**Background**

A crop-spraying contractor flies its own drones from farm tracks and repairs them itself in the yard. It needs a folding, battery-powered, eight-rotor drone that sprays liquid from a 100 litre tank. One person must ready it without tools.

**Goals**

- Payload 100 kg. Size rotors and frame for 254 kg at take-off, which leaves room for heavier packs and loads later.
- Thrust of at least 1.5 times that weight. With one rotor stopped it must still hold height and land.
- Dry mass 74 kg without packs.
- Spray 20 L/min in total, with drops adjustable in flight from 80 to 250 µm.
- Hold its height over the crop, and detect obstacles ahead and behind.
- Open span at most 5.1 m, the width of the tracks. Folded, it stands on 1.6 x 1.6 m and passes a 2.6 m door.
- Spray parts, drives and arms can be changed with hand tools.

**Constraints**

- 100 machines a year.
- Power comes from two of the contractor's 18-cell packs, 67 V nominal and 78 V full, which together give 35 kW in hover. Each weighs 16 kg, measures 325 x 185 mm in plan, is lowered in from above, hangs by its sides and plugs downward, beside its body, into a 300 A connector.
- Landings at 2 g; standing fully loaded on a 10 degree slope.
- Rain, dust, fertiliser and pesticide; protection IP67.
- The maker is a small sheet-metal and machining shop. It buys composite parts finished, and cannot embed metal inserts in hollow mouldings.

---

**What the rotors must lift**

1. *Thrust.* 254 kg weighs 2,492 N, or 311 N a rotor in hover. If one rotor stops, its opposite must keep pulling to balance yaw, and the busiest of the seven gives 442 N. I size for a peak of 549 N: 8 x 549 / 2,492 = 1.76 times the weight, and 549 / 442 = 1.24 times the need with a rotor out.

2. *Eight discs at two heights.* Blades of the 56-inch class sweep 1,434 mm. With ideal flow, hover takes 8 x 311 N x 8.9 m/s = 22 kW, so 35 kW asks for 63% overall efficiency. Coaxial pairs on four arms lose: taken as four discs they need 31 kW before any loss. Eight discs side by side at one level would span 5,181 mm. I put the rotors on a radius of 1,570 mm, let neighbouring discs overlap by 232 mm, and turn every second drive upside down. The blades then run about 248 mm apart in height, and the span is 4,574 mm.

**Folding 1.3 m arms, and locking them**

3. *Upward.* The hinges lie 250 mm from the centre and 950 mm up. Folded down, the rotors, 1,320 mm out, would meet the ground. Folded level, an arm's end stays at least 1,156 mm from the centre, outside even the corners of the permitted square. So the arms stand up. The price is that thrust pushes each arm in its folding direction, and the lock carries everything.

4. *The lock.* Peak thrust gives 549 N x 1.32 m = 725 N m at the hinge. A bare over-centre catch could spring open under this, so I use a sleeve on an M56 x 1.5 thread. It runs 13 mm over the tongue of a cradle under the arm and bears there with 725 / 0.1235 = 5.9 kN. The radial gap of 0.1 mm lets the rotor rise about 1 mm. Sprung wings click over a tooth on the sleeve, so it cannot unscrew. There are 14: the two arms beside the nose have one each, which keeps the camera's view free. Opening takes ten turns.

5. *Behind the lock.* Two 8 mm pins hold the cradle in its bracket. The outer one takes 5.87 x 65.5 / 38 = 10.1 kN, which is 140 MPa of bearing in the 4.5 mm cheeks. The 50 x 45 mm carbon tube sees 634 N m / 4,220 mm³ = 150 MPa where it leaves its socket.

6. *The hub is a box.* On a single 3 mm plate, the 166 mm strip behind each arm would see 752 N m / 250 mm³ = 3,000 MPa. Two plates, 91 mm apart between centres, turn the moment into a pull and a push of 8 kN. Both are aluminium 6061-T6, which the shop can laser and which takes clinched standoffs. Carbon plate would save about 1 kg on the lower one.

**Drives that work either way up**

7. *Motor.* Hover needs about 19 N m at 1,950 rpm and peak 34 N m at 2,600. A 138 x 25 mm outrunner of 45 rpm/V gives 0.212 N m/A, so 36 N m at 170 A, without a gearbox. Two 6003 bearings carry the shaft. It is held by a head above and a washer below, because half the motors pull the other way.

8. *One casting for all eight.* The base holds bearings, stator, controller and tube clamp. Upright drives get a tray below, inverted ones a rain roof above. Blades fold on M8 pivots, and rubber rings hold them.

**Drops that change in flight**

9. *Spinning discs.* A boom with pressure nozzles would need a nozzle change for each drop size. Four 76 mm discs hang under the upright drives, clear of any propeller. At 15,000 rpm and 5 L/min, a quarter of the total, a disc takes 0.083 kg/s x 60 m/s x 0.038 m = 0.19 N m, the rating of its 50 x 80 mm motor. Motors of 0.06 N m would save 1 kg in all, but give 80 µm only at up to about 7 L/min in total. For coarse drops the discs slow to 4,000 rpm. I expect 70 µm at 15,000 rpm and 1.6 L/min, and 280 µm at 4,000 rpm and 6 L/min.

10. *Tank and pumps.* The tank hangs centrally under the hub, so emptying it barely shifts the balance. Its body holds 69 L above the knee and 34 L in the 45 degree funnel below. Two pumps of 12 L/min each feed two discs through a filter and a flow meter.

**Packs, current and stance**

11. *Packs beside the legs.* On top of the hub, 16 kg would have to be lifted above a metre. Side cages hang lower and leave 328 x 189 mm for each pack. Hover draws 35,000 / 67 = 522 A, or 261 A through each 300 A connector. Discs and pumps share these 35 kW. At 35,000 / 600 = 58 V the connectors reach their limit, so hover must end above that. Copper rings in the hub share the current among the eight arms' plugs.

12. *Legs.* Tubes of 25 x 3 mm are welded in pairs to a cross brace. The skids, which take the knocks, are 7075 and clamped on, since that alloy welds badly and the contractor can then replace them. They stand 864 mm apart. Even with the centre of mass at arm height, 10 degrees shifts it 168 mm, well inside the 432 mm available.

13. *Sensing and wiring.* Radars look forward, back and down. Power leads and hoses run inside the arm tubes, with slack at the hinges. Speed controllers and stators are potted, radars, camera, lamps and the motors of pumps and discs sealed; the hub is sheltered and drained.

**How it is made**

- Hub plates, walls, cages, and the pumps' and radars' brackets: lasered sheet, bent where needed, with no press tools at 100 a year.
- Arm brackets, cradles and lock sleeves: extruded sections cut and machined, as eight of each per machine repay a die.
- Motor bases: cast A356 with mostly 2 degrees of draft, heat treated, then machined at the fits.
- Pod covers, stalks and pack guides: moulded glass-filled nylon, drafted.
- Tank: rotomoulded HDPE with spin-welded bosses, as inserts cannot be moulded in.
- Canopy: formed from 3 mm ASA sheet, with walls leaning 4 degrees.
- Bought: carbon tubes and blades, motors, controllers, pumps, radars and connectors.

**Assembly and service**

1. Clamp the welded leg frames under the lower plate; add skids and busbars.
2. Build each drive, fit it to its tube with the sleeve already on, and pin the arm into its bracket.
3. Screw the brackets down; clamp the cages to the legs.
4. Equip the tank on the bench and hang it on six M8 screws.
5. Stand the walls in, fit the upper plate and avionics, and close the canopy with five screws.

A controller is reached by removing four cover screws; on the spraying arms the atomizer comes down with the tray. An arm comes off at its hinge pin. This lies inside the hub, so the canopy, avionics deck and upper plate come off first, and the arm's plugs and any hose are released.

**Check against the brief**

- Payload and 100 L: the volume is met, 103 L before the filler spouts are counted. Carrying 100 kg isn't shown: at 2 g each of the six bosses pulls on the HDPE roof with 2 x 981 / 6 = 327 N plus its share of the tank, and the roof's creep has to be worked out. There are no baffles, so slosh must be flown.
- Thrust reserve 1.5: in bursts only, to be tested. The motors give 1.76, but 1.5 times the weight draws about 35,000 x 1.5^1.5 / 67 = 960 A through connectors rated for 600 A together. The flight controller ends each burst before they overheat or the fuses and cell protection in the packs cut out; how long all of these bear it sets its time limit, and has to be measured. Rotor out: to be tested; thrust suffices at 1.24, but only with seven pulling: opposite rotors turn the same way, so idling both leaves a yaw torque, and the other six need about 600 A, right at the connectors' limit. The flight controller therefore stops the spray and keeps the opposite one pulling: 370 + 2 x 438 N one way round and 2 x 442 (beside the dead rotor) + 2 x 181 N the other balance lift, tilt and yaw, at about 580 A. Below 580 x 67 / 600 = 65 V this passes the connectors' rating, so the burst limit lets it through, and they must be shown to bear it until the landing.
- Dry mass 74 kg: missed. I estimate 84.3 kg, of which the stronger disc motors cost 1.0 and the stators' potting 0.6; the aluminium hub is one place to save. With packs and payload it is about 216 kg, under 254. Carbon for the lower plate saves only 1 of the 10.3 kg too many, so the buyer must say whether the rest, and what sealing the hub and the pack connectors adds, may stay.
- 35 kW hover: to be tested. Discs and pumps at full load take 4 x 300 + 2 x 200 W = 1.6 kW, and the packs give no more than 35 kW in all. To spray at 254 kg, the rotors must therefore hover on 33.4 kW, which asks for 22 / 33.4 = 66% overall efficiency. Their 8 x 19 N m at 1,950 rpm make 31 kW at the shafts, so motors and controllers would need 31 / 33.4 = 93%, more than such drives usually reach: larger blades or better drives must be worked out. All eight motors at peak could draw 1,360 A against 600 A of connectors, so full thrust is for bursts.
- 20 L/min: pumps rated 24; hose losses to be tested. Drop size: to be tested. The disc motors' 0.19 N m only just covers the water at 15,000 rpm and 5 L/min a disc, with nothing left for air drag, friction or denser mixes, so they need a higher rating. Drops also grow with flow, so a trial must show whether that speed still gives 80 µm there.
- Height and obstacle sensing: to be tested.
- Span 5.1 m: met, 4,574 mm. Folded: met, 1,376 x 1,328 mm and 2,356 mm high.
- One person, no tools: no step needs a tool, but the force to raise an arm and turn its sleeve has still to be measured, and eighty sleeve turns are slow.
- Hand-tool repair: met, though changing an arm, or a controller with its unbroken leads, means opening the hub.
- Packs: met, with 3 and 4 mm total play.
- 2 g landing and slope: to be tested. I estimate 90 MPa at the leg welds on the slope, against 115 allowed. The landing has no sum yet: the legs' stress at welds and saddles must be calculated for it.
- IP67: missed. It holds for the potted and sealed units only. The hub's busbars, board and radio must go into gasketed boxes cooled through their walls, with the radio's aerials outside and the arms' plugs sealed into the wall, so that an arm still comes off, and the pack connectors must be sealed. These boxes and seals have to be worked out.
- Fertiliser and pesticide: not shown. Solvents and oils can attack the PC lamps and radars, the ASA canopy and the EPDM seals; these need soaking in the contractor's products, or other materials.

Two more weak spots. The cradle's tongue sees an estimated 200 MPa at peak thrust and 113 in hover, so it needs a fatigue test. The atomizer stalk's first mode, estimated at 49 to 63 Hz with its 430 g motor, lies close under the lowest disc speed of 67 Hz, and each disc runs up through it. Unbalance at 67 Hz is a fourteenth of that at full speed, but resonance can still magnify it, so the stalk must be run through all disc speeds. The two-bladed propellers shake it too, at 2 x 1,950 / 60 = 65 Hz at 254 kg and about 60 Hz at 216, the latter within the 49 to 63 Hz, so it must be stiffened or damped.

Not yet in the model that follows:

- Sealing of the hub and the pack connectors: this holds up its release.
- Mass: waits for the buyer's answer.
- Stiffer or damped atomizer stalks and stronger disc motors: both are needed before release.
- Larger blades or better drives: needed before it sprays at 254 kg.

The burst limit and the seven-rotor control are settings of the flight controller and have no shape. They too hold up the release, until the burst time is measured and the control flown.

design.py (build123d, millimetres) builds the pieces and their assembly, and ends with product, the parts list, where each made piece names the folder of its shop programs. Its other words: bodies: what moves as one, the first standing still; joins: how the copies of a body hold; joints: a tree, each at 0 in the pose drawn; stops: copies that meet at the end of a range; springs: their two ends; cables: drawn only; order: each copy with the way it comes from, and how far; show: about six seconds of the product at work; carries: the load of its use; yearly: how many are made in a year; spec: the ratings, loads, sizes and flows of such a product; drives: what moves each axis; tools: tool points with their payload; balances: it walks, flies, swims or balances. Part 1 of 4:

FILE: design.py
"""Folding eight-rotor crop sprayer with a 100 litre tank. The nose points to -y."""

from collections import defaultdict
from functools import cache
from math import acos, atan2, cos, degrees, hypot, radians, sin, sqrt, tan

from build123d import *


# ---------------------------------------------------------------- main sizes
ARMS, FIRST_ARM, ARM_Z = 8, 22.5, 950
ARM_ANGLES = [FIRST_ARM + 360 / ARMS * k for k in range(ARMS)]
HINGE_R, ROTOR_R, PROP_R = 250, 1570, 717
TUBE_D, TUBE_WALL, TUBE_LENGTH = 50, 2.5, 1300  # stock carbon tube 50 x 45
TUBE_BEHIND = 18  # the tube's end behind its hinge
GLUE_GAP = 0.2
CLEAR = {3: 3.4, 4: 4.5, 5: 5.5, 6: 6.6, 8: 9}  # clearance holes, ISO 273
PITCH = {3: 0.5, 4: 0.7, 5: 0.8, 6: 1, 8: 1.25, 12: 1.75}
TAP_DRILL = {3: 2.5, 4: 3.3, 5: 4.2, 6: 5, 8: 6.8}
STANDOFF_D = {3: 4.2, 4: 7.1}  # holes for self-clinching standoffs
PILOT, STIFF_PILOT = 3.2, 3.6  # for 4.2 thread-forming screws; in glass-filled nylon

PLATE_T, HUB_LOW, HUB_HIGH = 3, 900, 988
LOWER_FLAT, UPPER_FLAT, UPPER_OPENING = 316, 311, 270
WALL_T, WALL_FLAT, WALL_LEAN, WALL_TAB, WALL_TABS_X = 2, 310, 4, 20, (-50, 50)
WALL_SCREW_UP, WALL_STANDOFF = 42, 18
HOSE_HOLE, HOSE_HOLE_R, LOOM_HOLE, LOOM_HOLE_AT = 16, 130, 28, (-105, -105)
LEAD_ANGLE, LEAD_HOLE_R, LEAD_HOLES_Y = -45, 218, (18, -18)
PORT_AT, PORT_D = (0, 20), 12  # in the side walls, for the arming switch and a vent

# Root bracket, about the hinge: x outward along the arm
CHEEK_IN, CHEEK_OUT, BRACKET_BACK, CHEEK_END = 28.5, 33, -17, 106
BOSS_D, BOSSES = 12, [(-49, 20), (-49, -20), (45, 36), (45, -36)]
BOSS_THREAD = 14
HINGE_PIN, BUSH_D, BUSH_FLANGE = 10, 12, 1
WAY_W, WAY_TOP = 26, 2  # cable way
COLUMN_D, COLUMN_X, COLUMN_Y, COLUMN_SLOT, COLUMN_LOW = 12, 91, 41, 16.8, -24
SPRING_D, SPRING_WIRE, SPRING_BACK, SPRING_SEAT, SPRING_FREE = 6, 0.7, 14, 2, 23

# Lock cradle: the open arm lies in it, and the sleeve runs over its tongue to carry the thrust
CRADLE_FROM, CRADLE_END, CRADLE_TOP, CRADLE_LOW, CRADLE_LEG, CRADLE_PLAY, CRADLE_STOCK = 50, 113, -15, -49, 5, 0.25, 0.3
TONGUE_D, TONGUE_END, TONGUE_LEAD, SEAT_FROM = 66.8, 130, 1, 103
LEG_ROOT, TONGUE_ROOT = 8, 4  # radii where the cradle's legs and tongue meet its trough
CRADLE_PIN, CRADLE_PIN_LONG, CRADLE_PINS = 8, 65, [(58, -38.5), (96, -38.5)]

# Stay of the folded arm, on the upper plate
STAY_AT, STAY_W, STAY_T, STAY_PLAY, STAY_HEEL, WAVE_T = (32, 39), 10, 3, 0.2, 10, 0.5

# Root socket, lock sleeve and stop collar
SOCKET_D, SOCKET_WAIST, SOCKET_LAND, SOCKET_END = 56, 54.8, 106, 165
LOCK_PITCH, LOCK_TRAVEL, LOCK_THREAD = 1.5, 15, 20  # M56 x 1.5
SLEEVE_FLATS, SLEEVE_SIDES, SLEEVE_FROM, SLEEVE_END, SLEEVE_MOUTH, SLEEVE_ROOM, SLEEVE_RAW = 77, 12, 117, 194, 67, 71, 52
NOTCH_WALL, NOTCH_LONG, NOTCH_FLOOR, SLEEVE_NOSE = 5, 10, 36.5, 5
COLLAR_D, COLLAR_END, COLLAR_WALL, COLLAR_HUB = 70, 207, 2.5, 12

# Latch wing, about its pin
WING_R, WING_T, WING_CENTRE, WING_ARC, WING_LONG, WING_RIBS, WING_RIB, WING_PRESS = 32, 3, 42, 124, 90, 12, 1.5, 10
LUG_IN, LUG_OUT, LUG_TAIL, LUG_SEAT, LUG_SIDE = 4.5, 8, 20, 6.5, 9.5
PAWL_END, PAWL_W, PAWL_T = 32, 8, 3.5

# Drive pod, upright, about the motor's axis at the level of the tube: x outward
POD_OUTLINE = [(86, 36), (36, 86), (-36, 86), (-96, 50), (-150, 50)]
POD_CORNER, POD_WALL, POD_DRAFT = 8, 2.5, 1.5
DECK_Z, DECK_TOP, CAST_DRAFT = 43.5, 47, 2
RIM_R, RIM_TOP, LIP_R, LIP_TOP = 77, 55, 72, 58.5
SADDLES_X, SADDLE_T, CLAMP_Y, CLAMP_BOSS, CLAMP_GAP, CLAMP_THREAD = (-112, -46), 5, 33, 10, 1, 14
CAP_WALL, CAP_FLANGE, CAP_HALF, CAP_FROM, CAP_LONG, CAP_RIB, CLOCK_PIN_X = 3, 5, 40, -120, 82, 32, -79
ESC_FROM, ESC_TO, ESC_HALF, ESC_LOW, ESC_SEAT, ESC_EAR, ESC_SCREWS = 17, 73, 44, 3, 31, 3, [(45, 50), (45, -50)]
COVER_SCREWS_X, COVER_SCREW_Z, COVER_LUG = (-24, 24), 28, (12, 8, 21)
PHASE_HOLE, PHASE_AT, LAMP_LEAD_AT = 14, (61, 0), (-120, 0)
TRAY_KNEE, TRAY_BOTTOM, TRAY_INSET = -14, -36, 14
TRAY_RIB, TRAY_RIB_H, TRAY_RIB_OFF = 1.6, 6, 7  # each side of the fork's screws
HOSE_LOOP_X, HOSE_LOOP_Y, LEAD_LOOP_X = -8, -62, -20  # slack in the tray, which the stalk draws out as it folds
RAIN_OUTLINE = [*POD_OUTLINE[:3], (-68, 66), (-77, 71), (-126, 71)]
RAIN_APRON_X, RAIN_APRON_Z = -80, 62
RAIN_SECTION, RAIN_NOSE, COVER_VENT = [(23, -43), (33, -30), (92, -6)], [(71, -43), (87, -10)], 5
HOOD_X, HOOD_LONG, HOOD_WIDE, HOOD_HIGH, HOOD_SCREWS, LAMP_SIZE = -125, 44, 84, 32, [(-132, 28), (-132, -28)], 22
LAMP_LONG = 32

# Motor: 138 x 25 stator, 36 slots, 42 poles
STATOR_D, STATOR_BORE, STATOR_Z, STATOR_H, STATOR_SEAT, SLOTS, POLES = 138, 100, 60, 25, 82, 36, 42
BELL_D, YOKE_BORE, MAGNET_BORE, YOKE_Z, YOKE_TOP = 152, 147, 139.4, 56, 94
BEARING_BORE, BEARING_D, BEARING_W, BEARING_RACE = 17, 35, 10, 22.8  # bearing 6003
STATOR_PRESS, SHAFT_PRESS = 0.09, 0.03
BOSS_TOP, BEARING_BOSS, BEARING_FLOOR, FLOOR_BORE, RETAINER_T, RETAINER_R = 88, 43, 50, 30, 2, 22
ROTOR_UNDER, ROTOR_TOP, ROTOR_SPIGOT, ROTOR_BOSS = 94.5, 106, 88, 56
SHAFT_HEAD, SHAFT_HEAD_H, SHAFT_END, END_WASHER_T, SHAFT_THREAD = 23, 4, 50.5, 3, 20

# Propeller
BLADE_PIVOT, BLADE_ROOT_D, BLADE_ROOT_H, BLADE_FOLD, BLADE_STOP = 50, 42, 16, 90, 105
BLADE_BOLT_HOLE = 8.4  # for M8, ISO 273 fine
BLADE_BUSH, BLADE_GAP, BLADE_WASHER, FRICTION_T = 12, 1.2, 1, 1.5  # a rubber ring is squeezed in the gap on each side of the root
HUB_T, TOP_PLATE_T, TOP_PLATE_SINK, POST_D = 9, 10, 7, 13
HUB_SCREWS = [(x, y) for x in (-13, 13) for y in (-17, 17)]
BLADE_Z = ROTOR_TOP + HUB_T + BLADE_GAP
TOP_PLATE_Z = BLADE_Z + BLADE_ROOT_H + BLADE_GAP
BLADE_ROWS = [  # radius, leading edge, trailing edge, twist, thickness
    (62, 16, -16, 0, 14), (80, 19, -20, 3, 13), (100, 25, -29, 9, 12), (135, 34, -46, 15, 10), (172, 39, -58, 17, 9),
    (215, 40, -57, 16, 8.5), (290, 39, -53, 13, 8), (400, 35, -47, 10, 6.5), (520, 28, -42, 8, 5),
    (620, 19, -37, 7, 4), (680, 8, -35, 6, 3), (PROP_R, -3, -34, 6, 2.5)]

# Atomizer, about its folding pivot
PIVOT_Z, FORK_T, FORK_GAP, FORK_FROM, FORK_TO, FORK_EYE, FORK_SCREWS_X = -77, 2, 33, -100, 44, 21, (-26, 32)
STALK_TOP = TRAY_BOTTOM - FORK_T - PIVOT_Z
STALK_PROFILE, STALK_WALL, STALK_FOLD = [(17.5, STALK_TOP), (19.3, -147), (33, -177), (34, -243)], 2.5, 90
STALK_LEAD_Z, STALK_SCREW_Z, STALK_GROOVE_Z, STALK_GROOVE_X = -45, -238, (-218, -180), (19, 23)
STALK_VENT_Z, STALK_VENTS_X = -226, [(-25, -11), (-7, 7), (11, 25)]
RING_D, RING_TOP, RING_LOW, RING_SPIGOT, RING_SPIGOT_H, RING_POCKET, RING_FLOOR, RING_BOSS, RING_BOSS_END = 65, -243, -261, 62.4, 10, 54, -255, 40, -279
SPIN_MOTOR_D, SPIN_MOTOR_H, SPIN_SHAFT, SPIN_SCREW_Y, SKIRT_SCREW_Y, FEED_X, FEED_Z = 50, 80, 5, 12.5, 24, 11.5, -271
FEED_BORE, FEED_THREAD, FEED_STUD = 5, 8, 6
SKIRT_TOP_D, SKIRT_D, SKIRT_END, SKIRT_T = 60, 86, -299, 2
DISC_D, DISC_Z, DISC_T, DISC_VANES, DISC_HUB_TOP = 76, -305, 2.5, 24, -291  # it throws the spray out under the skirt
VALVE_X, VALVE_TOP, VALVE_END, VALVE_BAND, BAND_R = 33, -22, -140, (-134, -126), 18.4

# Landing gear
LEG_D, LEG_WALL, LEG_Y, LEG_LEAN, LEG_BEND, LEG_END_X = 25, 3, 238, 6.5, 110, 76
SKID_X, SKID_Z, SKID_LONG, FOOT_D, FOOT_NECK, FOOT_LONG, FOOT_END = 432, 26, 1310, 52, 35, 62, 9
BRACE_D, BRACE_WALL, BRACE_Z, SKID_WALL = 22, 1.5, 92, 2.5
LEG_TOP_Z = HUB_LOW - PLATE_T - LEG_D / 2
SADDLE_SCREW, SADDLE_HALF, SADDLE_WALL, SADDLE_FOOT, LEG_SADDLE, CAGE_SADDLE, LEG_SADDLES_X = 18, 24, 3, 12, 30, 10, (95, 170)
TEE_LONG, TEE_NECK, TEE_UP, TEE_DOWN, TEE_T, TEE_GAP = 56, 34, 46, 24, 16, 0.5
TEE_SCREWS = [(20, 17), (20, -17)]  # tapped; their mirror images are plain

# Battery cage, square to the leg: x outward, z along the leg
CAGE_Z, CAGE_T, CAGE_HALF, CAGE_OUT, LUG_T = 660, 2, 190, 319, 3
CAGE_IN = LEG_D / 2 + LUG_T
CAGE_TOP, CAGE_LOW, CAGE_CLAMPS_Z = (26, 0), (-188, -100), (0, -200)  # inner and outer end
CAGE_WINDOWS = [[(50, -18), (88, -20), (88, -56), (50, -56)], [(108, -20), (148, -20), (148, -54), (108, -54)], [(172, -22), (202, -22), (202, -54), (172, -54)],
                [(238, -22), (288, -22), (288, -50), (238, -50)], [(58, -104), (104, -100), (104, -134), (58, -148)], [(118, -98), (150, -95), (150, -118), (118, -130)],
                [(174, -90), (198, -88), (198, -104), (174, -110)], [(242, -76), (292, -72), (292, -90), (242, -98)]]
FACE_WINDOWS_Y, FACE_WINDOW, FACE_WINDOW_Z = (-145, -84, 84, 145), (32, 48), -48
CAGE_BEND = 4
CAGE_FLANGE = [(194, 26), (268, 26), (268, -30), (240, -50), (240, -176), (268, -184), (268, -222), (202, -222), (202, -188), (194, -188)]
LUG_OUTLINE = [(-34, -26), (34, -26), (44, -10), (44, 34), (26, 58), (-34, 58)]
RIB_AT, RIB_RISE, RIB_LONG, RIB_WIDE, RIB_LIP = (24, -80), 5.5, 262, (48, 22), 12
SHELF_Z, SHELF_FROM, SHELF_TO, SHELF_BACK, SHELF_SCREWS = 16, 24, 128, -176, [(52, -3), (82, -3), (44, -164)]
GUIDE_X, GUIDE_Z, GUIDE_SIZE, GUIDE_SCREWS = 186, -58, (68, 128, 24), [(x, z) for x in (-24, 24) for z in (-54, 52)]
BOX_X, BOX_SIZE, BOX_WALL, BOX_SCREWS = 76, (98, 146, 46), 2.5, [(x, y) for x in (-36, 36) for y in (-64, 64)]
PLUG_X, PLUG_SIZE, PLUG_SCREW_Y, BOX_LEAD_Z, BOX_SINK, BOX_LEADS_X, MONITOR_X = 30, (16, 68, 14), 42, 20, 2.5, (4, -13), -25
BOX_ROOF, LIMITER_BORE, LIMITER_D = 3.5, 4.3, 6  # steel sleeves in the roof take the preload of the connector's screws
PLUG_SCREWS = [(PLUG_X, -PLUG_SCREW_Y), (PLUG_X, PLUG_SCREW_Y)]

# Tank: height, half width, half length
TANK_ROWS, TANK_WALL, TANK_ROUND = [(805, 273, 300), (597, 302, 303), (380, 85, 86)], 4, 16
TANK_TOP, TANK_KNEE = TANK_ROWS[0][0], TANK_ROWS[1]
NECK_D, NECK_AT, NECK_TILT, NECK_OPENING, CHIN_AT, CHIN_SLOPE, SUMP_Z = 150, (0, -352, 782), 15, 114, (0, -391, 645), 32, 327
SPOUT_SPLAY, SPOUT_BACK, NECK_ROUND = 28, 80, 11
PANEL_Y, PANEL_Z, PANEL_SIZE, PANEL_DEEP, DIMPLE_Z = 145, 710, (210, 92), 4, 673
MOUNT_MARKS = [(x, z) for x in (-207, -163, 163, 207) for z in (644, 736)]
NECK_RING_H, NECK_BORE, NECK_SPIGOT, CAP_THREAD_D, CAP_PITCH, CAP_THREAD = 38, 105, 4, 154, 3, 24  # M154 x 3
LID_D, LID_RIB_D, LID_H, LID_T, LID_RIBS = 160, 172, 40, 3, 24
GASKET_D, GASKET_BORE, GASKET_T, GASKET_SQUEEZE = 152, 130, 4, 1.3  # closed-cell EPDM, which a hand can squeeze
HANGERS, HANGER_D, PAD_T, PAD_SIZE = [(x, y) for y in (-200, 200) for x in (-195, 0, 195)], 13, 2, (130, 44)
HANGER_STUD, HANGER_THREAD = 12.5, 17
BIG_BOSS, SMALL_BOSS = (30, 13), (20, 10)  # spin-welded bosses
HANGER_FOOT = 80  # spreads a hanger's load; welded on, for the shop moulds no insert into a rotomoulded wall
LEVEL_AT, VENT_AT, OUTLET_Z = (0, 0), (0, 90), 350
PUMP_X, PUMP_Y, PUMP_OFF, PUMP_SCREWS_X, PUMP_BOSSES = -164, -50, 50, (-20, 8), [(-20, 0), (50, 0)]
RADAR_SIZE, RADAR_SCREWS_X, RADAR_BOSSES_X, RADAR_TILT, BRACKET_T = (68, 68, 16), (-22, 22), (-24, 24), 20, 2

# Canopy
CANOPY_T, CANOPY_LOW, CANOPY_DRAFT, CANOPY_NOTCH, CANOPY_CORNER, CANOPY_EDGE = 2.1, 921, WALL_LEAN, 45, 12, 5  # formed from 3 mm sheet
CANOPY_FLAT = WALL_FLAT + (WALL_STANDOFF - WALL_T + CANOPY_T) / cos(radians(WALL_LEAN)) - (CANOPY_LOW - HUB_LOW) * tan(radians(WALL_LEAN))
CANOPY_RIM, SKIRT_CLEAR = HUB_HIGH + PLATE_T, 60
CANOPY_ROWS = {  # y: the crown's section from the middle outward, as (x, z)
    -350: [(12, 978), (26, 978), (46, 978), (66, 978), (120, 980), (190, 986), (240, 990), (350, 992)],
    -305: [(12, 1008), (26, 1008), (46, 1008), (66, 1008), (125, 1004), (190, 1000), (240, 997), (350, 994)],
    -250: [(12, 1054), (26, 1054), (46, 1054), (66, 1054), (140, 1046), (200, 1012), (245, 1000), (350, 996)],
    -205: [(12, 1086), (26, 1086), (46, 1086), (66, 1086), (145, 1086), (205, 1020), (250, 1005), (350, 997)],
    -175: [(12, 1090), (24, 1089), (42, 1089), (56, 1090), (146, 1084), (207, 1022), (252, 1007), (350, 997)],
    -155: [(12, 1091), (24, 1081), (44, 1080), (58, 1089), (146, 1081), (207, 1023), (253, 1008), (350, 997)],
    -90: [(16, 1090), (30, 1081), (72, 1078), (86, 1085), (146, 1070), (207, 1023), (255, 1009), (350, 997)],
    -15: [(20, 1087), (36, 1084), (98, 1072), (112, 1071), (146, 1058), (207, 1022), (255, 1009), (350, 997)],
    70: [(20, 1080), (40, 1079), (90, 1066), (110, 1060), (146, 1045), (207, 1019), (255, 1008), (350, 997)],
    150: [(20, 1066), (40, 1065), (75, 1054), (100, 1045), (142, 1032), (205, 1015), (255, 1006), (350, 997)],
    200: [(20, 1036), (40, 1036), (70, 1032), (100, 1027), (140, 1020), (200, 1010), (255, 1003), (350, 996)],
    270: [(20, 1010), (40, 1010), (70, 1010), (100, 1009), (140, 1007), (200, 1003), (255, 1000), (350, 995)],
    350: [(20, 998), (40, 998), (70, 998), (100, 998), (140, 997), (200, 996), (255, 995), (350, 993)]}
MAST_Y, MAST_FLOOR, MAST_WELL, MAST_D, MAST_LONG, MAST_FOOT_D, MAST_FOOT_H = -273, 1008, 27, 6, 92, 28, 18
ANTENNA_D, ANTENNA_Z = 100, 1104
CAMERA_Z, CAMERA_D, SPOT_D, SPOT_X, BEZEL_SIZE, BEZEL_SCREWS = 941, 14, 22, 36, (108, 34, 11), [(-16, 7), (16, 7)]

# Inside the hub
BUS_T, BUS_POST, MINUS_RING, PLUS_RING, BUS_PIN, BUS_PIN_PITCH = 2.5, 15, (52, 80), (84, 112), 8, 20
BUS_Z, BUS_SOCKET_R, BUS_SOCKETS = HUB_LOW + BUS_POST, 82, [*ARM_ANGLES, 90]
MINUS_POSTS, PLUS_POSTS, MINUS_STUD, PLUS_STUD = (62, (45, 225)), (100, (0, 45, 180, 225)), (63, 4), (100, -9)  # radius, angles
FUSE_AT, FUSE_SIZE, FUSE_SCREWS, FUSE_THREAD = (0, 150, HUB_LOW), (56, 30, 28), [(-20, 0), (20, 0)], 9
AVIONICS_T, AVIONICS_LEGS, AVIONICS_LEG = 2, [(x, y) for x in (-110, 110) for y in (-110, 110)], 12
AVIONICS_SIZE, AVIONICS_SLOT, AVIONICS_SLOT_X, AVIONICS_HOLE, DECK_HOLE = (270, 290), (22, 140), 65, (-93, 80), 16
AVIONICS_Z = HUB_HIGH + AVIONICS_LEG
BOARD_SIZE, BOARD_T, BOARD_HOLES, BOARD_LEG = (96, 140), 1.6, [(x, y) for x in (-24, 24) for y in (-64, 64)], 8
BOARD_Z, BOARD_PLUG_X, BOARD_PLUG_PITCH, BOARD_PLUGS, BOARD_PLUG_H, BOARD_END_Y = AVIONICS_Z + BOARD_LEG, 41, 12.5, 10, 6, 62

UP, DOWN = (Align.CENTER, Align.CENTER, Align.MIN), (Align.CENTER, Align.CENTER, Align.MAX)


# ---------------------------------------------------------------- sketches and features
def polar(r, angle):
    return r * cos(radians(angle)), r * sin(radians(angle))


def both_sides(points):
    """An outline from its half on +y."""
    return [*points, *((x, -y) for x, y in reversed(points))]


def outline(points, radius=0, inset=0):
    """A polygon, drawn in by inset, with round corners."""
    with BuildSketch() as sketch:
        Polygon(*(points if sum(a[0] * b[1] - a[1] * b[0] for a, b in zip(points, [*points[1:], points[0]])) > 0 else points[::-1]), align=None)
        if inset:
            offset(amount=-inset, kind=Kind.INTERSECTION)
        if radius:
            fillet(sketch.vertices(), radius)
    return sketch.sketch


def splayed_round(r, splay, long):
    """A round whose sides run on toward +y, splayed."""
    x, y = polar(r, -splay)
    wide = x + (long - y) * slope(splay)
    with BuildSketch() as sketch:
        with BuildLine():
            ThreePointArc((-x, y), (0, -r), (x, y))
            Polyline((x, y), (wide, long), (-wide, long), (-x, y))
        make_face()
    return sketch.sketch


def lathe(points):
    """The solid of a half section given as (radius, z)."""
    with BuildPart() as part:
        revolve(Plane.XZ * outline(points), Axis.Z)
    return part.part


def bore(d, start, way, depth):
    return Solid.make_cylinder(d / 2, depth, Plane(start, z_dir=way))


def cut(*shapes):
    add(list(shapes), mode=Mode.SUBTRACT)


def holes(d, spots, low, high):
    cut(*(bore(d, (x, y, low), (0, 0, 1), high - low) for x, y in spots))


def tapped(d, start, way, depth):
    """A blind thread with the drilled room under it."""
    return bore(d, start, way, depth).fuse(bore(TAP_DRILL[d], start, way, depth + 3 * PITCH[d]))


def folded(points, t, radius):
    """The section of bent sheet: points are the corners of one face, the metal lies on their left."""
    line = [Vector(p) for p in points]
    ways = [(b - a).normalized() for a, b in zip(line, line[1:])]
    lefts = [Vector(-w.Y, w.X) for w in (ways[0], *ways, ways[-1])]
    other = [p + (a + b) * (t / (1 + a.dot(b))) for p, a, b in zip(line, lefts, lefts[1:])]
    with BuildSketch() as sketch:
        add(outline([(p.X, p.Y) for p in line + other[::-1]]))
        for p, q, a, b in zip(line[1:], other[1:], ways, ways[1:]):
            inner, outer = (q, p) if a.cross(b).Z > 0 else (p, q)
            fillet(sketch.vertices().sort_by_distance(inner)[0], radius)
            fillet(sketch.vertices().sort_by_distance(outer)[0], radius + t)
    return sketch.sketch


def ring(inside, outside, height):
    with BuildPart() as part:
        Cylinder(outside / 2, height, align=UP)
        Cylinder(inside / 2, height, align=UP, mode=Mode.SUBTRACT)
    return part.part


def slope(angle):
    return tan(radians(angle))


def spot(place, *point):
    """Where a point of a placed piece lies."""
    return tuple((place * Pos(*point)).position)


def aim(place, *way):
    return tuple(Vector(spot(place, *way)) - place.position)


def facing(at, way):
    """The place of a screw or nut whose axis points that way."""
    return Location(Plane(at, z_dir=way))


# ---------------------------------------------------------------- canopy
def softened(points):
    """Cuts the corners of a chain of points."""
    return [points[0], *(a * (1 - f) + b * f for a, b in zip(points, points[1:]) for f in (0.25, 0.75)), points[-1]]


@cache
def crown(inset):
    """The canopy's top surface, or the one that lies inset under it."""
    if inset:
        top, steps = crown(0), [k / 80 for k in range(81)]
        net = [[top.position_at(u, v) - (n := top.normal_at(u, v)) * (inset if n.Z > 0 else -inset) for v in steps] for u in steps]
    else:
        rows = [softened([Vector(-x, y, z) for x, z in row[::-1]] + [Vector(x, y, z) for x, z in row]) for y, row in CANOPY_ROWS.items()]
        net = [softened(column) for column in zip(*rows)]
    return Face.make_surface_from_array_of_points(net, tol=0.05 if inset else 0.4, min_deg=3)


def canopy_plan(z, inset):
    """An octagon with a notch for each arm, leaning in with height."""
    lean = slope(CANOPY_DRAFT)
    notch = CANOPY_NOTCH + (z - CANOPY_RIM) * lean + inset
    with BuildSketch(Plane.XY.offset(z)) as sketch:
        RegularPolygon(CANOPY_FLAT - (z - CANOPY_LOW) * lean - inset, ARMS, major_radius=False, rotation=FIRST_ARM)
        with PolarLocations(HINGE_R, ARMS, FIRST_ARM):
            SlotCenterPoint((100, 0), (0, 0), 2 * notch, mode=Mode.SUBTRACT)
        fillet([v for v in sketch.vertices() if hypot(v.X, v.Y) > HINGE_R + 40], CANOPY_CORNER - inset)
    return sketch.sketch


def top_face(part):
    return max((f for f in part.faces() if f.center().Z > CANOPY_RIM), key=lambda f: f.area)


@cache
def canopy_body(inset, low):
    """The canopy as a solid, from the height low up."""
    well = MAST_WELL + inset
    with BuildPart() as part:
        loft([canopy_plan(low, inset), canopy_plan(1100, inset)], ruled=True)
        add(Solid.extrude(crown(inset), (0, 0, -250)), mode=Mode.INTERSECT)
        fillet(top_face(part).edges(), CANOPY_EDGE - inset)
        with BuildPart(mode=Mode.SUBTRACT) as dimple:
            loft([Pos(0, MAST_Y, MAST_FLOOR - inset + up) * Rot(0, 0, 180) * splayed_round(well + up / 5, 12, 70) for up in (0, 70)])
            fillet(dimple.edges().group_by(Axis.Z)[0].filter_by(lambda e: e.center().Y > MAST_Y - 60), 5 + inset)
        fillet(top_face(part).inner_wires()[0].edges(), CANOPY_EDGE - inset)
    return part.part


def skirt_place(angle, z):
    """On the outside of the canopy's skirt: x along it, y up, z outward."""
    return Rot(0, 0, angle + 90) * Pos(0, -CANOPY_FLAT + (z - CANOPY_LOW) * slope(CANOPY_DRAFT), z) * Rot(90 - CANOPY_DRAFT, 0, 0)


def wall_place(angle):
    """On the foot of a hub wall's outer face: x along it, y up, z outward."""
    return Rot(0, 0, angle + 90) * Pos(0, -WALL_FLAT, HUB_LOW) * Rot(90 - WALL_LEAN, 0, 0)


SCREWED_SKIRTS = (45, 90, 135, 225, 315)
SKIRT_OFF = WALL_STANDOFF - WALL_T
NOSE = skirt_place(270, CAMERA_Z)
NOSE_HOLES = [((0, 0), CAMERA_D + 1), ((-SPOT_X, 0), 8), ((SPOT_X, 0), 8), *((p, CLEAR[4]) for p in BEZEL_SCREWS)]


def canopy_reliefs():
    """Where the skirt is cut away up to the rim: at each arm and on both sides."""
    with BuildSketch() as sketch:
        with PolarLocations(HINGE_R, ARMS, FIRST_ARM):
            SlotCenterPoint((100, 0), (0, 0), 2 * SKIRT_CLEAR)
        with PolarLocations(CANOPY_FLAT, 2):
            Rectangle(60, 220)
    return sketch.sketch


def make_canopy():
    with BuildPart() as part:
        add(canopy_body(0, CANOPY_LOW))
        cut(canopy_body(CANOPY_T, CANOPY_LOW - 5))
        extrude(Plane.XY.offset(CANOPY_RIM) * canopy_reliefs(), CANOPY_LOW - CANOPY_RIM - 1, mode=Mode.SUBTRACT)
        holes(12.5, [(0, MAST_Y)], MAST_FLOOR - 5, MAST_FLOOR + 1)
        cut(*(NOSE * bore(d, (x, y, 2), (0, 0, -1), 6) for (x, y), d in NOSE_HOLES))
        cut(*(wall_place(a) * bore(CLEAR[4], (0, WALL_SCREW_UP, SKIRT_OFF - 2), (0, 0, 1), 6) for a in SCREWED_SKIRTS))
    return part.part


def make_nose_bezel():
    long, high, thick = BEZEL_SIZE
    with BuildPart() as part:
        with BuildSketch():
            SlotOverall(long, high)
            with Locations((0, 3)):
                SlotOverall(long - 44, high)
        extrude(amount=thick)
        fillet(part.edges().group_by(Axis.Z)[-1], 2)
        holes(SPOT_D + 0.3, [(-SPOT_X, 0), (SPOT_X, 0)], 0, thick)
        holes(CAMERA_D + 0.3, [(0, 0)], 0, thick)
        holes(2.7, BEZEL_SCREWS, 0, thick - 2)
    return part.part


MAST_SEAT = 10


def mast_foot_section():
    seat, floor = MAST_D / 2 + 0.05, MAST_FOOT_H - MAST_SEAT
    return [(2, -12), (5.3, -12), (6, -11.3), (6, -2), (5.2, -2), (5.2, 0), (MAST_FOOT_D / 2, 0), (MAST_FOOT_D / 2, 4), (8, 7), (7, MAST_FOOT_H), (seat, MAST_FOOT_H), (seat, floor), (2, floor)]


def make_mast_foot():
    return lathe(mast_foot_section())


def make_mast():
    return ring(MAST_D - 2, MAST_D, MAST_LONG)


def antenna_tray_section():
    r, seat, end = ANTENNA_D / 2, MAST_D / 2 + 0.05, MAST_FLOOR + MAST_FOOT_H - MAST_SEAT + MAST_LONG - ANTENNA_Z
    return [(2, end), (seat, end), (seat, -12), (7, -12), (8, 0), (r - 4, 1), (r, 4), (r, 11), (r - 2, 11), (r - 2, 4), (2, 4)]


def make_antenna_tray():
    return lathe(antenna_tray_section())


# ---------------------------------------------------------------- tank
HALF_TURN = Rot(0, 0, 180)
NECKS = [turn * Pos(NECK_AT) * Rot(NECK_TILT, 0, 0) for turn in (Rot(), HALF_TURN)]
SUMP = Pos(0, 0, SUMP_Z) * Rot(180, 0, 0)
CHIN = Pos(CHIN_AT) * Rot(180 - CHIN_SLOPE, 0, 0)  # under the front neck: y up the slope, z outward
FRONT_SLOPE = Pos(0, -TANK_KNEE[2], TANK_KNEE[0]) * Rot(135, 0, 0)
LEFT_SLOPE = Rot(0, 0, -90) * Pos(0, -TANK_KNEE[1], TANK_KNEE[0]) * Rot(135, 0, 0)


def tank_face(angle, along, z):
    """On an upright face of the tank, at the front (0) or the right side (90): y up, z outward."""
    (top, *upper), (knee, *lower) = TANK_ROWS[:2]
    a, b = upper[angle % 180 == 0], lower[angle % 180 == 0]
    lean = (b - a) / (top - knee)
    return Rot(0, 0, angle) * Pos(along, -b + (z - knee) * lean, z) * Rot(degrees(atan2(1, lean)), 0, 0)


def half_space(place, inset):
    return place * Pos(0, 0, -inset) * Solid.make_box(1600, 1600, 800, Plane((-800, -800, 0)))


@cache
def tank_body(inset):
    """The tank as a solid, or the room inside it."""
    (top, *_), (knee, *_), (low, *_) = TANK_ROWS
    r = NECK_D / 2 - inset
    with BuildPart() as part:
        with Locations((0, 0, low + inset)):
            Box(800, 800, top - low - 2 * inset, align=UP)
        cut(*(half_space(tank_face(a, 0, knee), inset) for a in (0, 90, 180, 270)))
        cut(*(half_space(turn * face, inset) for turn in (Rot(), HALF_TURN) for face in (FRONT_SLOPE, LEFT_SLOPE, NECKS[0])))
        fillet([e for e in part.edges() if e.center().Z > low + inset + 1], TANK_ROUND - inset)
        for turn, neck in zip((Rot(), HALF_TURN), NECKS):
            with BuildPart() as spout:
                extrude(neck * Pos(0, 0, -inset) * splayed_round(r, SPOUT_SPLAY, SPOUT_BACK), 260, dir=aim(neck, 0, 0, -1))
                cut(half_space(turn * CHIN, inset))
                fillet([e for e in spout.edges() if e.geom_type != GeomType.LINE], NECK_ROUND - inset)
        roots = part.edges().filter_by(GeomType.LINE).filter_by(lambda e: e.length > 100 and r < abs(e.center().X) < 1.6 * r and abs(abs(e.center().Y) - TANK_KNEE[2]) < 9)
        fillet(roots, 8 + inset)
        with BuildPart(Plane.XY.offset(SUMP_Z + inset)) as sump:
            Cylinder(r, low - SUMP_Z + 10, align=UP)
            fillet(sump.edges().sort_by(Axis.Z)[0], NECK_ROUND - inset)
        fillet(part.edges().filter_by(GeomType.CIRCLE).filter_by_position(Axis.Z, low + inset - 0.1, low + inset + 0.1).sort_by(SortBy.LENGTH)[-1], 6 + inset)
        for side in (90, 270):
            for along in (-PANEL_Y, PANEL_Y):
                grow = inset * slope(14) - PANEL_DEEP * slope(62)
                with BuildSketch(Plane(tank_face(side, along, PANEL_Z)).offset(-inset - PANEL_DEEP)) as panel:
                    RectangleRounded(PANEL_SIZE[0] + 2 * grow, PANEL_SIZE[1] + 2 * grow, 11 + grow)
                extrude(panel.sketch, 6, taper=-62, mode=Mode.SUBTRACT)
            with Locations(tank_face(side, 0, DIMPLE_Z) * Pos(0, 0, 14)):
                Sphere(23 + inset, rotation=(90, 0, 0), mode=Mode.SUBTRACT)
    return part.part


FILLER_CUT = NECK_OPENING / 2 * sin(radians(NECK_TILT)) + TANK_WALL + 1.5


def filler_openings():
    """They clear the neck rings' leaning spigots."""
    lean = NECK_SPIGOT / 2 * sin(radians(NECK_TILT))
    with BuildSketch() as sketch:
        with Locations(*((0, way * (NECK_AT[1] + lean)) for way in (-1, 1))):
            Ellipse(NECK_OPENING / 2 + 0.3, NECK_OPENING / 2 * cos(radians(NECK_TILT)) + lean + 0.3)
    return sketch.sketch


def make_tank():
    with BuildPart() as part:
        add(tank_body(0))
        cut(tank_body(TANK_WALL))
        cut(SUMP * bore(NECK_OPENING, (0, 0, 1), (0, 0, -1), TANK_WALL + 1.5))
        extrude(Plane.XY.offset(NECK_AT[2]) * filler_openings(), FILLER_CUT, both=True, mode=Mode.SUBTRACT)
        cut(*(tank_face(a, x, z) * bore(5, (0, 0, 1), (0, 0, -1), 2) for a in (0, 180) for x, z in MOUNT_MARKS))
        holes(12, [LEVEL_AT, VENT_AT], TANK_TOP - TANK_WALL - 1, TANK_TOP + 1)
        cut(*(bore(12, (0, way * (NECK_D / 2 - 9), OUTLET_Z), (0, way, 0), 12) for way in (-1, 1)))
    return part.part


def neck_ring_section():
    r, inner, spigot, start = CAP_THREAD_D / 2, NECK_BORE / 2, NECK_OPENING / 2 - 0.1, NECK_RING_H - CAP_THREAD
    return [(inner, -NECK_SPIGOT), (spigot, -NECK_SPIGOT), (spigot, 0), (r - 6, 0), (r - 6, start - 2), (r - 4, start - 2), (r, start + 2), (r, NECK_RING_H - 2), (r - 2, NECK_RING_H),
            (r - 10, NECK_RING_H), (r - 10, 6), (inner, 6)]


def make_neck_ring():
    return lathe(neck_ring_section())


LID_TOP = NECK_RING_H + GASKET_T - GASKET_SQUEEZE + LID_T
CAP_CORE, CAP_SEAT = CAP_THREAD_D - 1.08 * CAP_PITCH, LID_TOP - LID_T - 1


def tank_cap_moulding():
    low, r = LID_TOP - LID_H, LID_D / 2
    with BuildPart() as part:
        add(lathe([(0, low), (r, low), (r - 0.7, LID_TOP - 2), (r - 2.7, LID_TOP), (0, LID_TOP)]))
        foot = Pos(0, 0, low) * outline(both_sides([(LID_RIB_D / 2, 1.2), (r - 1.5, 2.4)]))
        tip = Pos(0, 0, LID_TOP - 4) * outline(both_sides([(r + 0.5, 0.8), (r - 1.5, 1.6)]))
        with PolarLocations(0, LID_RIBS):
            add(Solid.make_loft([foot.wire(), tip.wire()]))
        cut(lathe([(0, low), (CAP_CORE / 2 + 0.5, low), (CAP_CORE / 2, LID_TOP - LID_T), (0, LID_TOP - LID_T)]))
    return part.part


def make_tank_cap():
    with BuildPart() as part:
        add(tank_cap_moulding())
        holes(CAP_THREAD_D, [(0, 0)], LID_TOP - LID_H, CAP_SEAT)
    return part.part


def make_cap_gasket():
    return ring(GASKET_BORE, GASKET_D, GASKET_T)


# ---------------------------------------------------------------- pod covers
def pod_plan(half, z, inset=0):
    """A cover's outline at the height z, drawn in by its draft."""
    return Plane.XY.offset(z) * outline(both_sides(half), POD_CORNER - min(inset, POD_WALL), inset + (DECK_Z - z) * slope(POD_DRAFT))


def tube_notch(x):
    with BuildPart() as part:
        with BuildSketch(Plane.YZ.offset(x - 1)):
            Circle(TUBE_D / 2 + 0.5)
            add(outline([(-TUBE_D / 2 - 0.5, 0), (TUBE_D / 2 + 0.5, 0), (TUBE_D / 2 + 2, DECK_Z + 1), (-TUBE_D / 2 - 2, DECK_Z + 1)]))
        extrude(amount=16)
    return part.part


COVER_SCREWS = [Pos(x, way * (POD_OUTLINE[1][1] - (DECK_Z - COVER_SCREW_Z) * slope(POD_DRAFT)), COVER_SCREW_Z) * Rot(-way * (90 + POD_DRAFT), 0, 0)
                for way in (1, -1) for x in COVER_SCREWS_X]


def tray_body(inset):
    with BuildPart() as part:
        loft([pod_plan(POD_OUTLINE, DECK_Z, inset), pod_plan(POD_OUTLINE, TRAY_KNEE + inset / 4, inset),
              pod_plan(POD_OUTLINE, TRAY_BOTTOM + inset, TRAY_INSET + inset / 2)], ruled=True)
    return part.part


def rain_body(inset):
    ridge = RAIN_SECTION[0][1]
    with BuildPart() as part:
        loft([pod_plan(RAIN_OUTLINE, RAIN_APRON_Z, inset), pod_plan(RAIN_OUTLINE, ridge - 1, inset)], ruled=True)
        section = [*RAIN_SECTION, (RAIN_SECTION[-1][0], 70)]
        extrude(Plane.YZ * outline([*section, *((-y, z) for y, z in section[::-1])], 5 - inset, inset), 200, both=True, mode=Mode.INTERSECT)
        extrude(Plane.XZ * outline([(-200, ridge - 9), (RAIN_NOSE[0][0] - 4, ridge - 9), (RAIN_NOSE[1][0] + 38, 70), (-200, 70)], 0, inset), 200, both=True, mode=Mode.INTERSECT)
    return part.part


def rain_rim():
    """What lies above the cover's rim: an apron rises on each side of the base's tail."""
    tail = POD_OUTLINE[-1][1] + 1
    with BuildPart() as part:
        extrude(Plane.XZ * outline([(RAIN_APRON_X, DECK_Z), (150, DECK_Z), (150, 120), (-200, 120), (-200, RAIN_APRON_Z), (RAIN_APRON_X - 3, RAIN_APRON_Z)]), 150, both=True)
        extrude(Plane.YZ * outline([(-tail, DECK_Z), (tail, DECK_Z), (tail + 2, RAIN_APRON_Z), (-tail - 2, RAIN_APRON_Z)]), 200, dir=(-1, 0, 0))
    return part.part


def cover_moulding(body, half):
    with BuildPart() as part:
        add(body(0))
        cut(body(POD_WALL), tube_notch(half[-1][0]))
    return part.part


TRAY_HOLES = [(x, 0) for x in FORK_SCREWS_X]
TRAY_WAYS = [((52, 0), 14), ((50, 24), 6)]  # for the hose and the atomizer's lead


def tray_moulding():
    with BuildPart() as ribs:
        with BuildSketch(Plane.XY.offset(TRAY_BOTTOM + POD_WALL)):
            with Locations(*((x + way * TRAY_RIB_OFF, 0) for x in FORK_SCREWS_X for way in (-1, 1))):
                Rectangle(TRAY_RIB, 200)
        extrude(amount=TRAY_RIB_H, taper=1)
        add(tray_body(POD_WALL / 2), mode=Mode.INTERSECT)
    return cover_moulding(tray_body, POD_OUTLINE) + ribs.part


def make_pod_tray():
    with BuildPart() as part:
        add(tray_moulding())
        cut(*(place * bore(CLEAR[4], (0, 0, 1), (0, 0, -1), 5) for place in COVER_SCREWS))
        for at, d in [*TRAY_WAYS, *((at, CLEAR[4]) for at in TRAY_HOLES)]:
            holes(d, [at], TRAY_BOTTOM - 1, TRAY_BOTTOM + POD_WALL + 1)
    return part.part


def rain_moulding():
    return cover_moulding(rain_body, RAIN_OUTLINE) - rain_rim()


def make_rain_cover():
    with BuildPart() as part:
        add(rain_moulding())
        cut(*(place * bore(CLEAR[4], (0, 0, 1), (0, 0, -1), 5) for place in COVER_SCREWS))
        holes(COVER_VENT, [(0, 0)], RAIN_SECTION[0][1], RAIN_SECTION[0][1] + POD_WALL + 1)
    return part.part


def hood_body(inset):
    with BuildPart() as part:
        with BuildSketch():
            RectangleRounded(HOOD_LONG - 2 * inset, HOOD_WIDE - 2 * inset, 5 - inset)
        extrude(amount=HOOD_HIGH - inset, taper=2)
        with BuildSketch(Plane.XZ):
            add(outline([(-5 - inset / 2, HOOD_HIGH - 3 - inset), (5 + inset / 2, HOOD_HIGH - 3 - inset), (9 + inset / 2, HOOD_HIGH + 1 - inset), (-9 - inset / 2, HOOD_HIGH + 1 - inset)]))
            for way in (-1, 1):
                add(outline([(way * (HOOD_LONG / 2 - inset / 2), HOOD_HIGH - 5 - inset), (way * (HOOD_LONG / 2 - 6 - inset / 2), HOOD_HIGH + 1 - inset), (way * 30, HOOD_HIGH + 1)]))
        extrude(amount=HOOD_WIDE, both=True, mode=Mode.SUBTRACT)
    return part.part


def lamp_window():
    half = LAMP_SIZE / 2 + 0.2
    with BuildPart() as part:
        extrude(Plane.YZ.offset(-HOOD_LONG / 2 - 1) * outline([(-half - 0.5, 0), (half + 0.5, 0), (half, LAMP_SIZE + 0.2), (-half, LAMP_SIZE + 0.2)]), 6)
    return part.part


HOOD_BOSSES = [(x - HOOD_X, y) for x, y in HOOD_SCREWS]


def make_lamp_hood():
    with BuildPart() as part:
        add(hood_body(0))
        cut(hood_body(2))
        with Locations(*HOOD_BOSSES):
            Cone(3.8, 4.2, HOOD_HIGH, align=UP)
        add(hood_body(0), mode=Mode.INTERSECT)
        for x, y in HOOD_BOSSES:
            cut(Pos(x, y) * lathe([(0, 0), (PILOT / 2 + 0.1, 0), (PILOT / 2 - 0.2, HOOD_HIGH - 5), (0, HOOD_HIGH - 5)]))
        cut(lamp_window())
    return part.part


# ---------------------------------------------------------------- blades
def airfoil(r, lead, trail, twist, thick, hand):
    """A cambered section across the blade at the radius r."""
    chord, camber = lead - trail, min(0.035, (r - BLADE_ROWS[0][0]) / 2000)
    stations = [1, 0.8, 0.55, 0.3, 0.12, 0.03]

    def point(s, side):
        swell = 5 * thick * (0.2969 * sqrt(s) - 0.126 * s - 0.3516 * s ** 2 + 0.2843 * s ** 3 - 0.1015 * s ** 4) + 0.3 * s
        across = lead - s * chord
        return Vector(r - BLADE_PIVOT, across, hand * (across * slope(twist) + 4 * camber * chord * s * (1 - s) + side * swell) + BLADE_ROOT_H / 2)

    skin = [*(point(s, 1) for s in stations), point(0, 0), *(point(s, -1) for s in stations[::-1])]
    return Wire([Edge.make_spline(skin, parameters=list(range(len(skin)))), Edge.make_line(skin[-1], skin[0])])


def make_blade(hand):
    """A folding 56 x 20 inch blade along +x from its pivot; hand is -1 for a motor that hangs upside down."""
    with BuildPart() as part:
        add(Solid.make_loft([airfoil(*row, hand) for row in BLADE_ROWS]))
        Cylinder(BLADE_ROOT_D / 2, BLADE_ROOT_H, align=UP)
        holes(BLADE_BUSH + 0.2, [(0, 0)], 0, BLADE_ROOT_H)
    return part.part


# ---------------------------------------------------------------- hub
ROOTS = [Rot(0, 0, a) * Pos(HINGE_R, 0, ARM_Z) for a in ARM_ANGLES]
UPRIGHT = [k for k in range(ARMS) if k % 2]
BRACKET_HOLES = [spot(root, x, y, 0)[:2] for root in ROOTS for x, y in BOSSES]
SADDLE_HOLES = [(i * x, j * LEG_Y + k * SADDLE_SCREW) for x in LEG_SADDLES_X for i in (-1, 1) for j in (-1, 1) for k in (-1, 1)]
BUS_POSTS = [polar(r, a) for r, angles in (MINUS_POSTS, PLUS_POSTS) for a in angles]
HOSE_HOLES = {k: polar(HOSE_HOLE_R, ARM_ANGLES[k]) for k in UPRIGHT}
LOOM_HOLES = [spot(turn, *at, 0)[:2] for turn in (Rot(), HALF_TURN) for at in (LOOM_HOLE_AT, *(spot(Rot(0, 0, LEAD_ANGLE), LEAD_HOLE_R, y, 0)[:2] for y in LEAD_HOLES_Y))]
SKIRT_WALL_HOLES = [(x, WALL_SCREW_UP) for x in (-SPOT_X, 0, SPOT_X)]
WALL_HIGH = (HUB_HIGH - HUB_LOW) / cos(radians(WALL_LEAN))


def wall_slots(z):
    """The slots that take the walls' tabs, in a plate whose middle is at z."""
    with BuildSketch() as sketch:
        with PolarLocations(WALL_FLAT - WALL_T / 2 - (z - HUB_LOW) * slope(WALL_LEAN), ARMS):
            with Locations(*((0, x) for x in WALL_TABS_X)):
                RectangleRounded(PLATE_T, WALL_TAB + 2, 0.8)
    return sketch.sketch


def make_lower_plate():
    with BuildPart() as part:
        with BuildSketch() as plan:
            RegularPolygon(LOWER_FLAT, ARMS, major_radius=False, rotation=FIRST_ARM)
            fillet(plan.vertices(), 20)
            add(wall_slots(HUB_LOW - PLATE_T / 2), mode=Mode.SUBTRACT)
        extrude(amount=PLATE_T)
        holes(CLEAR[6], BRACKET_HOLES, 0, PLATE_T)
        holes(CLEAR[5], SADDLE_HOLES + BUS_POSTS, 0, PLATE_T)
        holes(CLEAR[8], HANGERS, 0, PLATE_T)
        holes(CLEAR[4], [(FUSE_AT[0] + x, FUSE_AT[1] + y) for x, y in FUSE_SCREWS], 0, PLATE_T)
        holes(HOSE_HOLE, HOSE_HOLES.values(), 0, PLATE_T)
        holes(LOOM_HOLE, LOOM_HOLES, 0, PLATE_T)
    return part.part


def make_upper_plate():
    with BuildPart() as part:
        with BuildSketch() as plan:
            RegularPolygon(UPPER_FLAT, ARMS, major_radius=False, rotation=FIRST_ARM)
            with PolarLocations(HINGE_R, ARMS, FIRST_ARM):
                SlotCenterPoint((100, 0), ((SOCKET_D - SOCKET_WAIST) / 2, 0), SOCKET_D, mode=Mode.SUBTRACT)  # the notch's end stops the folded arm
            fillet([v for v in plan.vertices() if hypot(v.X, v.Y) > UPPER_FLAT], 4)
            Circle(UPPER_OPENING / 2, mode=Mode.SUBTRACT)
            with PolarLocations(240, ARMS):
                SlotOverall(90, 50, mode=Mode.SUBTRACT)
            add(wall_slots(HUB_HIGH + PLATE_T / 2), mode=Mode.SUBTRACT)
        extrude(amount=PLATE_T)
        holes(CLEAR[6], BRACKET_HOLES, 0, PLATE_T)
        holes(4.1, [spot(root, *STAY_AT, 0)[:2] for root in ROOTS], 0, PLATE_T)
        holes(STANDOFF_D[4], AVIONICS_LEGS, 0, PLATE_T)
    return part.part

def hub_wall(openings):
    """A wall between two brackets, shut in between the plates by its tabs."""
    def half(up):
        flat = WALL_FLAT - WALL_T - up * sin(radians(WALL_LEAN))
        return flat * slope(FIRST_ARM) - CHEEK_OUT / cos(radians(FIRST_ARM)) - 0.3
    top = WALL_HIGH - 0.1
    with BuildPart() as part:
        with BuildSketch():
            add(outline([(-half(0), WALL_T * slope(WALL_LEAN)), (half(0), WALL_T * slope(WALL_LEAN)), (half(top), top), (-half(top), top)]))
            with Locations(*((x, top / 2) for x in WALL_TABS_X)):
                Rectangle(WALL_TAB, top + 2 * PLATE_T - 1)
        extrude(amount=-WALL_T)
        for at, d in openings:
            holes(d, [at], -WALL_T, 0)
    return part.part


def make_skirt_wall():
    return hub_wall([(at, STANDOFF_D[4]) for at in SKIRT_WALL_HOLES])


def make_side_wall():
    return hub_wall([(PORT_AT, PORT_D)])


def busbar(radii, pin_r, posts, stud):
    with BuildPart() as part:
        add(ring(2 * radii[0], 2 * radii[1], BUS_T))
        holes(BUS_PIN, [polar(pin_r, a) for a in BUS_SOCKETS], 0, BUS_T)
        holes(CLEAR[5], [polar(posts[0], a) for a in posts[1]], 0, BUS_T)
        holes(CLEAR[8], [polar(way * stud[0], LEAD_ANGLE + stud[1]) for way in (1, -1)], 0, BUS_T)
    return part.part


def make_minus_busbar():
    return busbar(MINUS_RING, BUS_SOCKET_R - BUS_PIN_PITCH / 2, MINUS_POSTS, MINUS_STUD)


def make_plus_busbar():
    return busbar(PLUS_RING, BUS_SOCKET_R + BUS_PIN_PITCH / 2, PLUS_POSTS, PLUS_STUD)


def make_avionics_deck():
    with BuildPart() as part:
        with BuildSketch() as plan:
            Rectangle(*AVIONICS_SIZE)
            chamfer(plan.vertices(), 36)
            fillet(plan.vertices(), 10)
            with Locations((-AVIONICS_SLOT_X, 0), (AVIONICS_SLOT_X, 0)):
                RectangleRounded(*AVIONICS_SLOT, 8, mode=Mode.SUBTRACT)
            with Locations(AVIONICS_HOLE):
                Circle(DECK_HOLE / 2, mode=Mode.SUBTRACT)
        extrude(amount=AVIONICS_T)
        holes(CLEAR[4], AVIONICS_LEGS, 0, AVIONICS_T)
        holes(STANDOFF_D[3], BOARD_HOLES, 0, AVIONICS_T)
    return part.part


def make_hub_board():
    with BuildPart() as part:
        with BuildSketch():
            RectangleRounded(*BOARD_SIZE, 3)
        extrude(amount=BOARD_T)
        holes(3.2, BOARD_HOLES, 0, BOARD_T)
    return part.part


# ---------------------------------------------------------------- arm roots
BRACKET_LOW, BRACKET_HIGH = HUB_LOW - ARM_Z, HUB_HIGH - ARM_Z


def bracket_profile():
    """The extruded section of the root bracket."""
    with BuildSketch() as sketch:
        SlotCenterPoint((200, 0), (BRACKET_BACK, 0), 2 * CHEEK_OUT)
        with Locations(*BOSSES):
            Circle(BOSS_D / 2)
        for way in (-1, 1):
            with Locations((COLUMN_X, way * (COLUMN_Y - COLUMN_D / 2))):
                SlotCenterToCenter(COLUMN_D, COLUMN_D, rotation=90)
        SlotCenterPoint((200, 0), (BRACKET_BACK, 0), 2 * CHEEK_IN, mode=Mode.SUBTRACT)
        Rectangle(2 * CHEEK_END, 200, mode=Mode.INTERSECT)
        roots = [v for v in sketch.vertices() if abs(v.Y) > 5 and v.X < CHEEK_END - 1 and abs(v.X - BRACKET_BACK) > 1]
        fillet([v for v in roots if CHEEK_IN + 1 < hypot(min(v.X - BRACKET_BACK, 0), v.Y) < CHEEK_OUT + 0.1], 1.5)
    return sketch.sketch


def cradle_pin_holes():
    cut(*(bore(CRADLE_PIN, (x, -40, z), (0, 1, 0), 80) for x, z in CRADLE_PINS))


def make_root_bracket():
    with BuildPart() as part:
        extrude(Plane.XY.offset(BRACKET_LOW) * bracket_profile(), BRACKET_HIGH - BRACKET_LOW)
        for way in (-1, 1):
            for low, high in ((-COLUMN_SLOT / 2, COLUMN_SLOT / 2), (BRACKET_LOW, COLUMN_LOW)):
                with Locations((COLUMN_X, way * (CHEEK_OUT + 10), low)):
                    Box(COLUMN_D + 6, 20, high - low, align=UP, mode=Mode.SUBTRACT)
            cut(bore(SPRING_D + 0.5, (COLUMN_X - SPRING_BACK, way * (CHEEK_OUT - SPRING_SEAT), 0), (0, way, 0), 3))
            holes(5.2, [(COLUMN_X, way * COLUMN_Y)], 0, BRACKET_HIGH)
            holes(5, [(COLUMN_X, way * COLUMN_Y)], COLUMN_LOW, 0)
        cut(bore(BUSH_D, (0, -40, 0), (0, 1, 0), 80))
        cradle_pin_holes()
        with Locations((BRACKET_BACK - CHEEK_OUT, 0, WAY_TOP)):
            Box(CHEEK_OUT, WAY_W, 60, align=DOWN, mode=Mode.SUBTRACT)
        cut(*(tapped(6, (x, y, z), (0, 0, way), BOSS_THREAD) for x, y in BOSSES for z, way in ((BRACKET_LOW, 1), (BRACKET_HIGH, -1))))
    return part.part


ALONG_ARM = Rot(0, 90, 0)  # lays a turned piece's z along the arm; its y stays across
CRADLE_HALF = CHEEK_IN - CRADLE_PLAY


def cradle_profile():
    """The extruded section of the lock cradle: a trough on two legs."""
    inside = CRADLE_HALF - CRADLE_LEG
    with BuildSketch() as sketch:
        Circle(TONGUE_D / 2 + CRADLE_STOCK)
        with Locations(*((way * (CRADLE_HALF - CRADLE_LEG / 2), CRADLE_LOW / 2) for way in (-1, 1))):
            Rectangle(CRADLE_LEG, -CRADLE_LOW)
        add(outline([(-CRADLE_HALF, CRADLE_LOW), (CRADLE_HALF, CRADLE_LOW), (CRADLE_HALF, CRADLE_TOP), (-CRADLE_HALF, CRADLE_TOP)], 1), mode=Mode.INTERSECT)
        Circle(SOCKET_D / 2 - CRADLE_STOCK, mode=Mode.SUBTRACT)
        fillet([v for v in sketch.vertices() if abs(abs(v.X) - inside) < 0.01 and CRADLE_LOW + 1 < v.Y < CRADLE_TOP - 1], LEG_ROOT)
    return sketch.sketch


def make_lock_cradle():
    r = TONGUE_D / 2
    with BuildPart() as part:
        extrude(Plane.YZ.offset(CRADLE_FROM) * cradle_profile(), TONGUE_END - CRADLE_FROM, dir=(1, 0, 0))
        with BuildSketch(Plane.XZ) as shoulder:
            add(outline([(CRADLE_END, r), (CRADLE_END, 70), (TONGUE_END, 70), (TONGUE_END, r - TONGUE_LEAD), (TONGUE_END - TONGUE_LEAD, r)]))
            fillet(shoulder.vertices().sort_by_distance((CRADLE_END, r))[0], TONGUE_ROOT)
        revolve(axis=Axis.X, mode=Mode.SUBTRACT)
        cut(bore(SOCKET_D, (SEAT_FROM, 0, 0), (1, 0, 0), TONGUE_END - SEAT_FROM))
        cradle_pin_holes()
    return part.part


STAY_SWING = round(degrees(atan2(STAY_AT[1], STAY_AT[0])))
STAY_REACH = hypot(*STAY_AT) - SOCKET_WAIST / 2 - STAY_PLAY


def make_arm_stay():
    """Parked, its tip lies along -x against the canopy. Swung in, it props the raised socket at dead centre, and its heel meets the head of a bracket screw."""
    dx, dy = (head - pivot for head, pivot in zip(BOSSES[2], STAY_AT))
    apart, head, parked = hypot(dx, dy), HEADS["ISO7380"][6][0] / 2, CANOPY_NOTCH - STAY_AT[1]
    touch = degrees(atan2(dy, dx) - acos((STAY_HEEL ** 2 + apart ** 2 - head ** 2) / (2 * STAY_HEEL * apart)))
    with BuildPart() as part:
        with BuildSketch():
            Circle(STAY_W / 2)
            add(outline([(0, -STAY_W / 2), (0, STAY_W / 2), (1 - STAY_REACH, parked), (-STAY_REACH, parked), (-STAY_REACH, -STAY_W / 2)]))
            Circle(STAY_REACH, mode=Mode.INTERSECT)
            add(outline([(0, 0), polar(STAY_HEEL, touch - STAY_SWING), polar(STAY_HEEL, touch - STAY_SWING - 15), (-STAY_W, -STAY_W / 2)]))
            Circle(2.1, mode=Mode.SUBTRACT)
        extrude(amount=STAY_T)
    return part.part


def socket_section():
    inner, r, waist = (TUBE_D + GLUE_GAP) / 2, SOCKET_D / 2, SOCKET_WAIST / 2
    return [(inner, -TUBE_BEHIND), (waist - 0.5, -TUBE_BEHIND), (waist, 0.5 - TUBE_BEHIND), (waist, SOCKET_LAND - 2), (r, SOCKET_LAND),
            (r, SOCKET_END - 1), (r - 1, SOCKET_END), (inner + 0.5, SOCKET_END), (inner, SOCKET_END - 0.5)]


def make_root_socket():
    with BuildPart() as part:
        add(lathe(socket_section()))
        cut(bore(HINGE_PIN, (0, -40, 0), (0, 1, 0), 80))
    return part.part
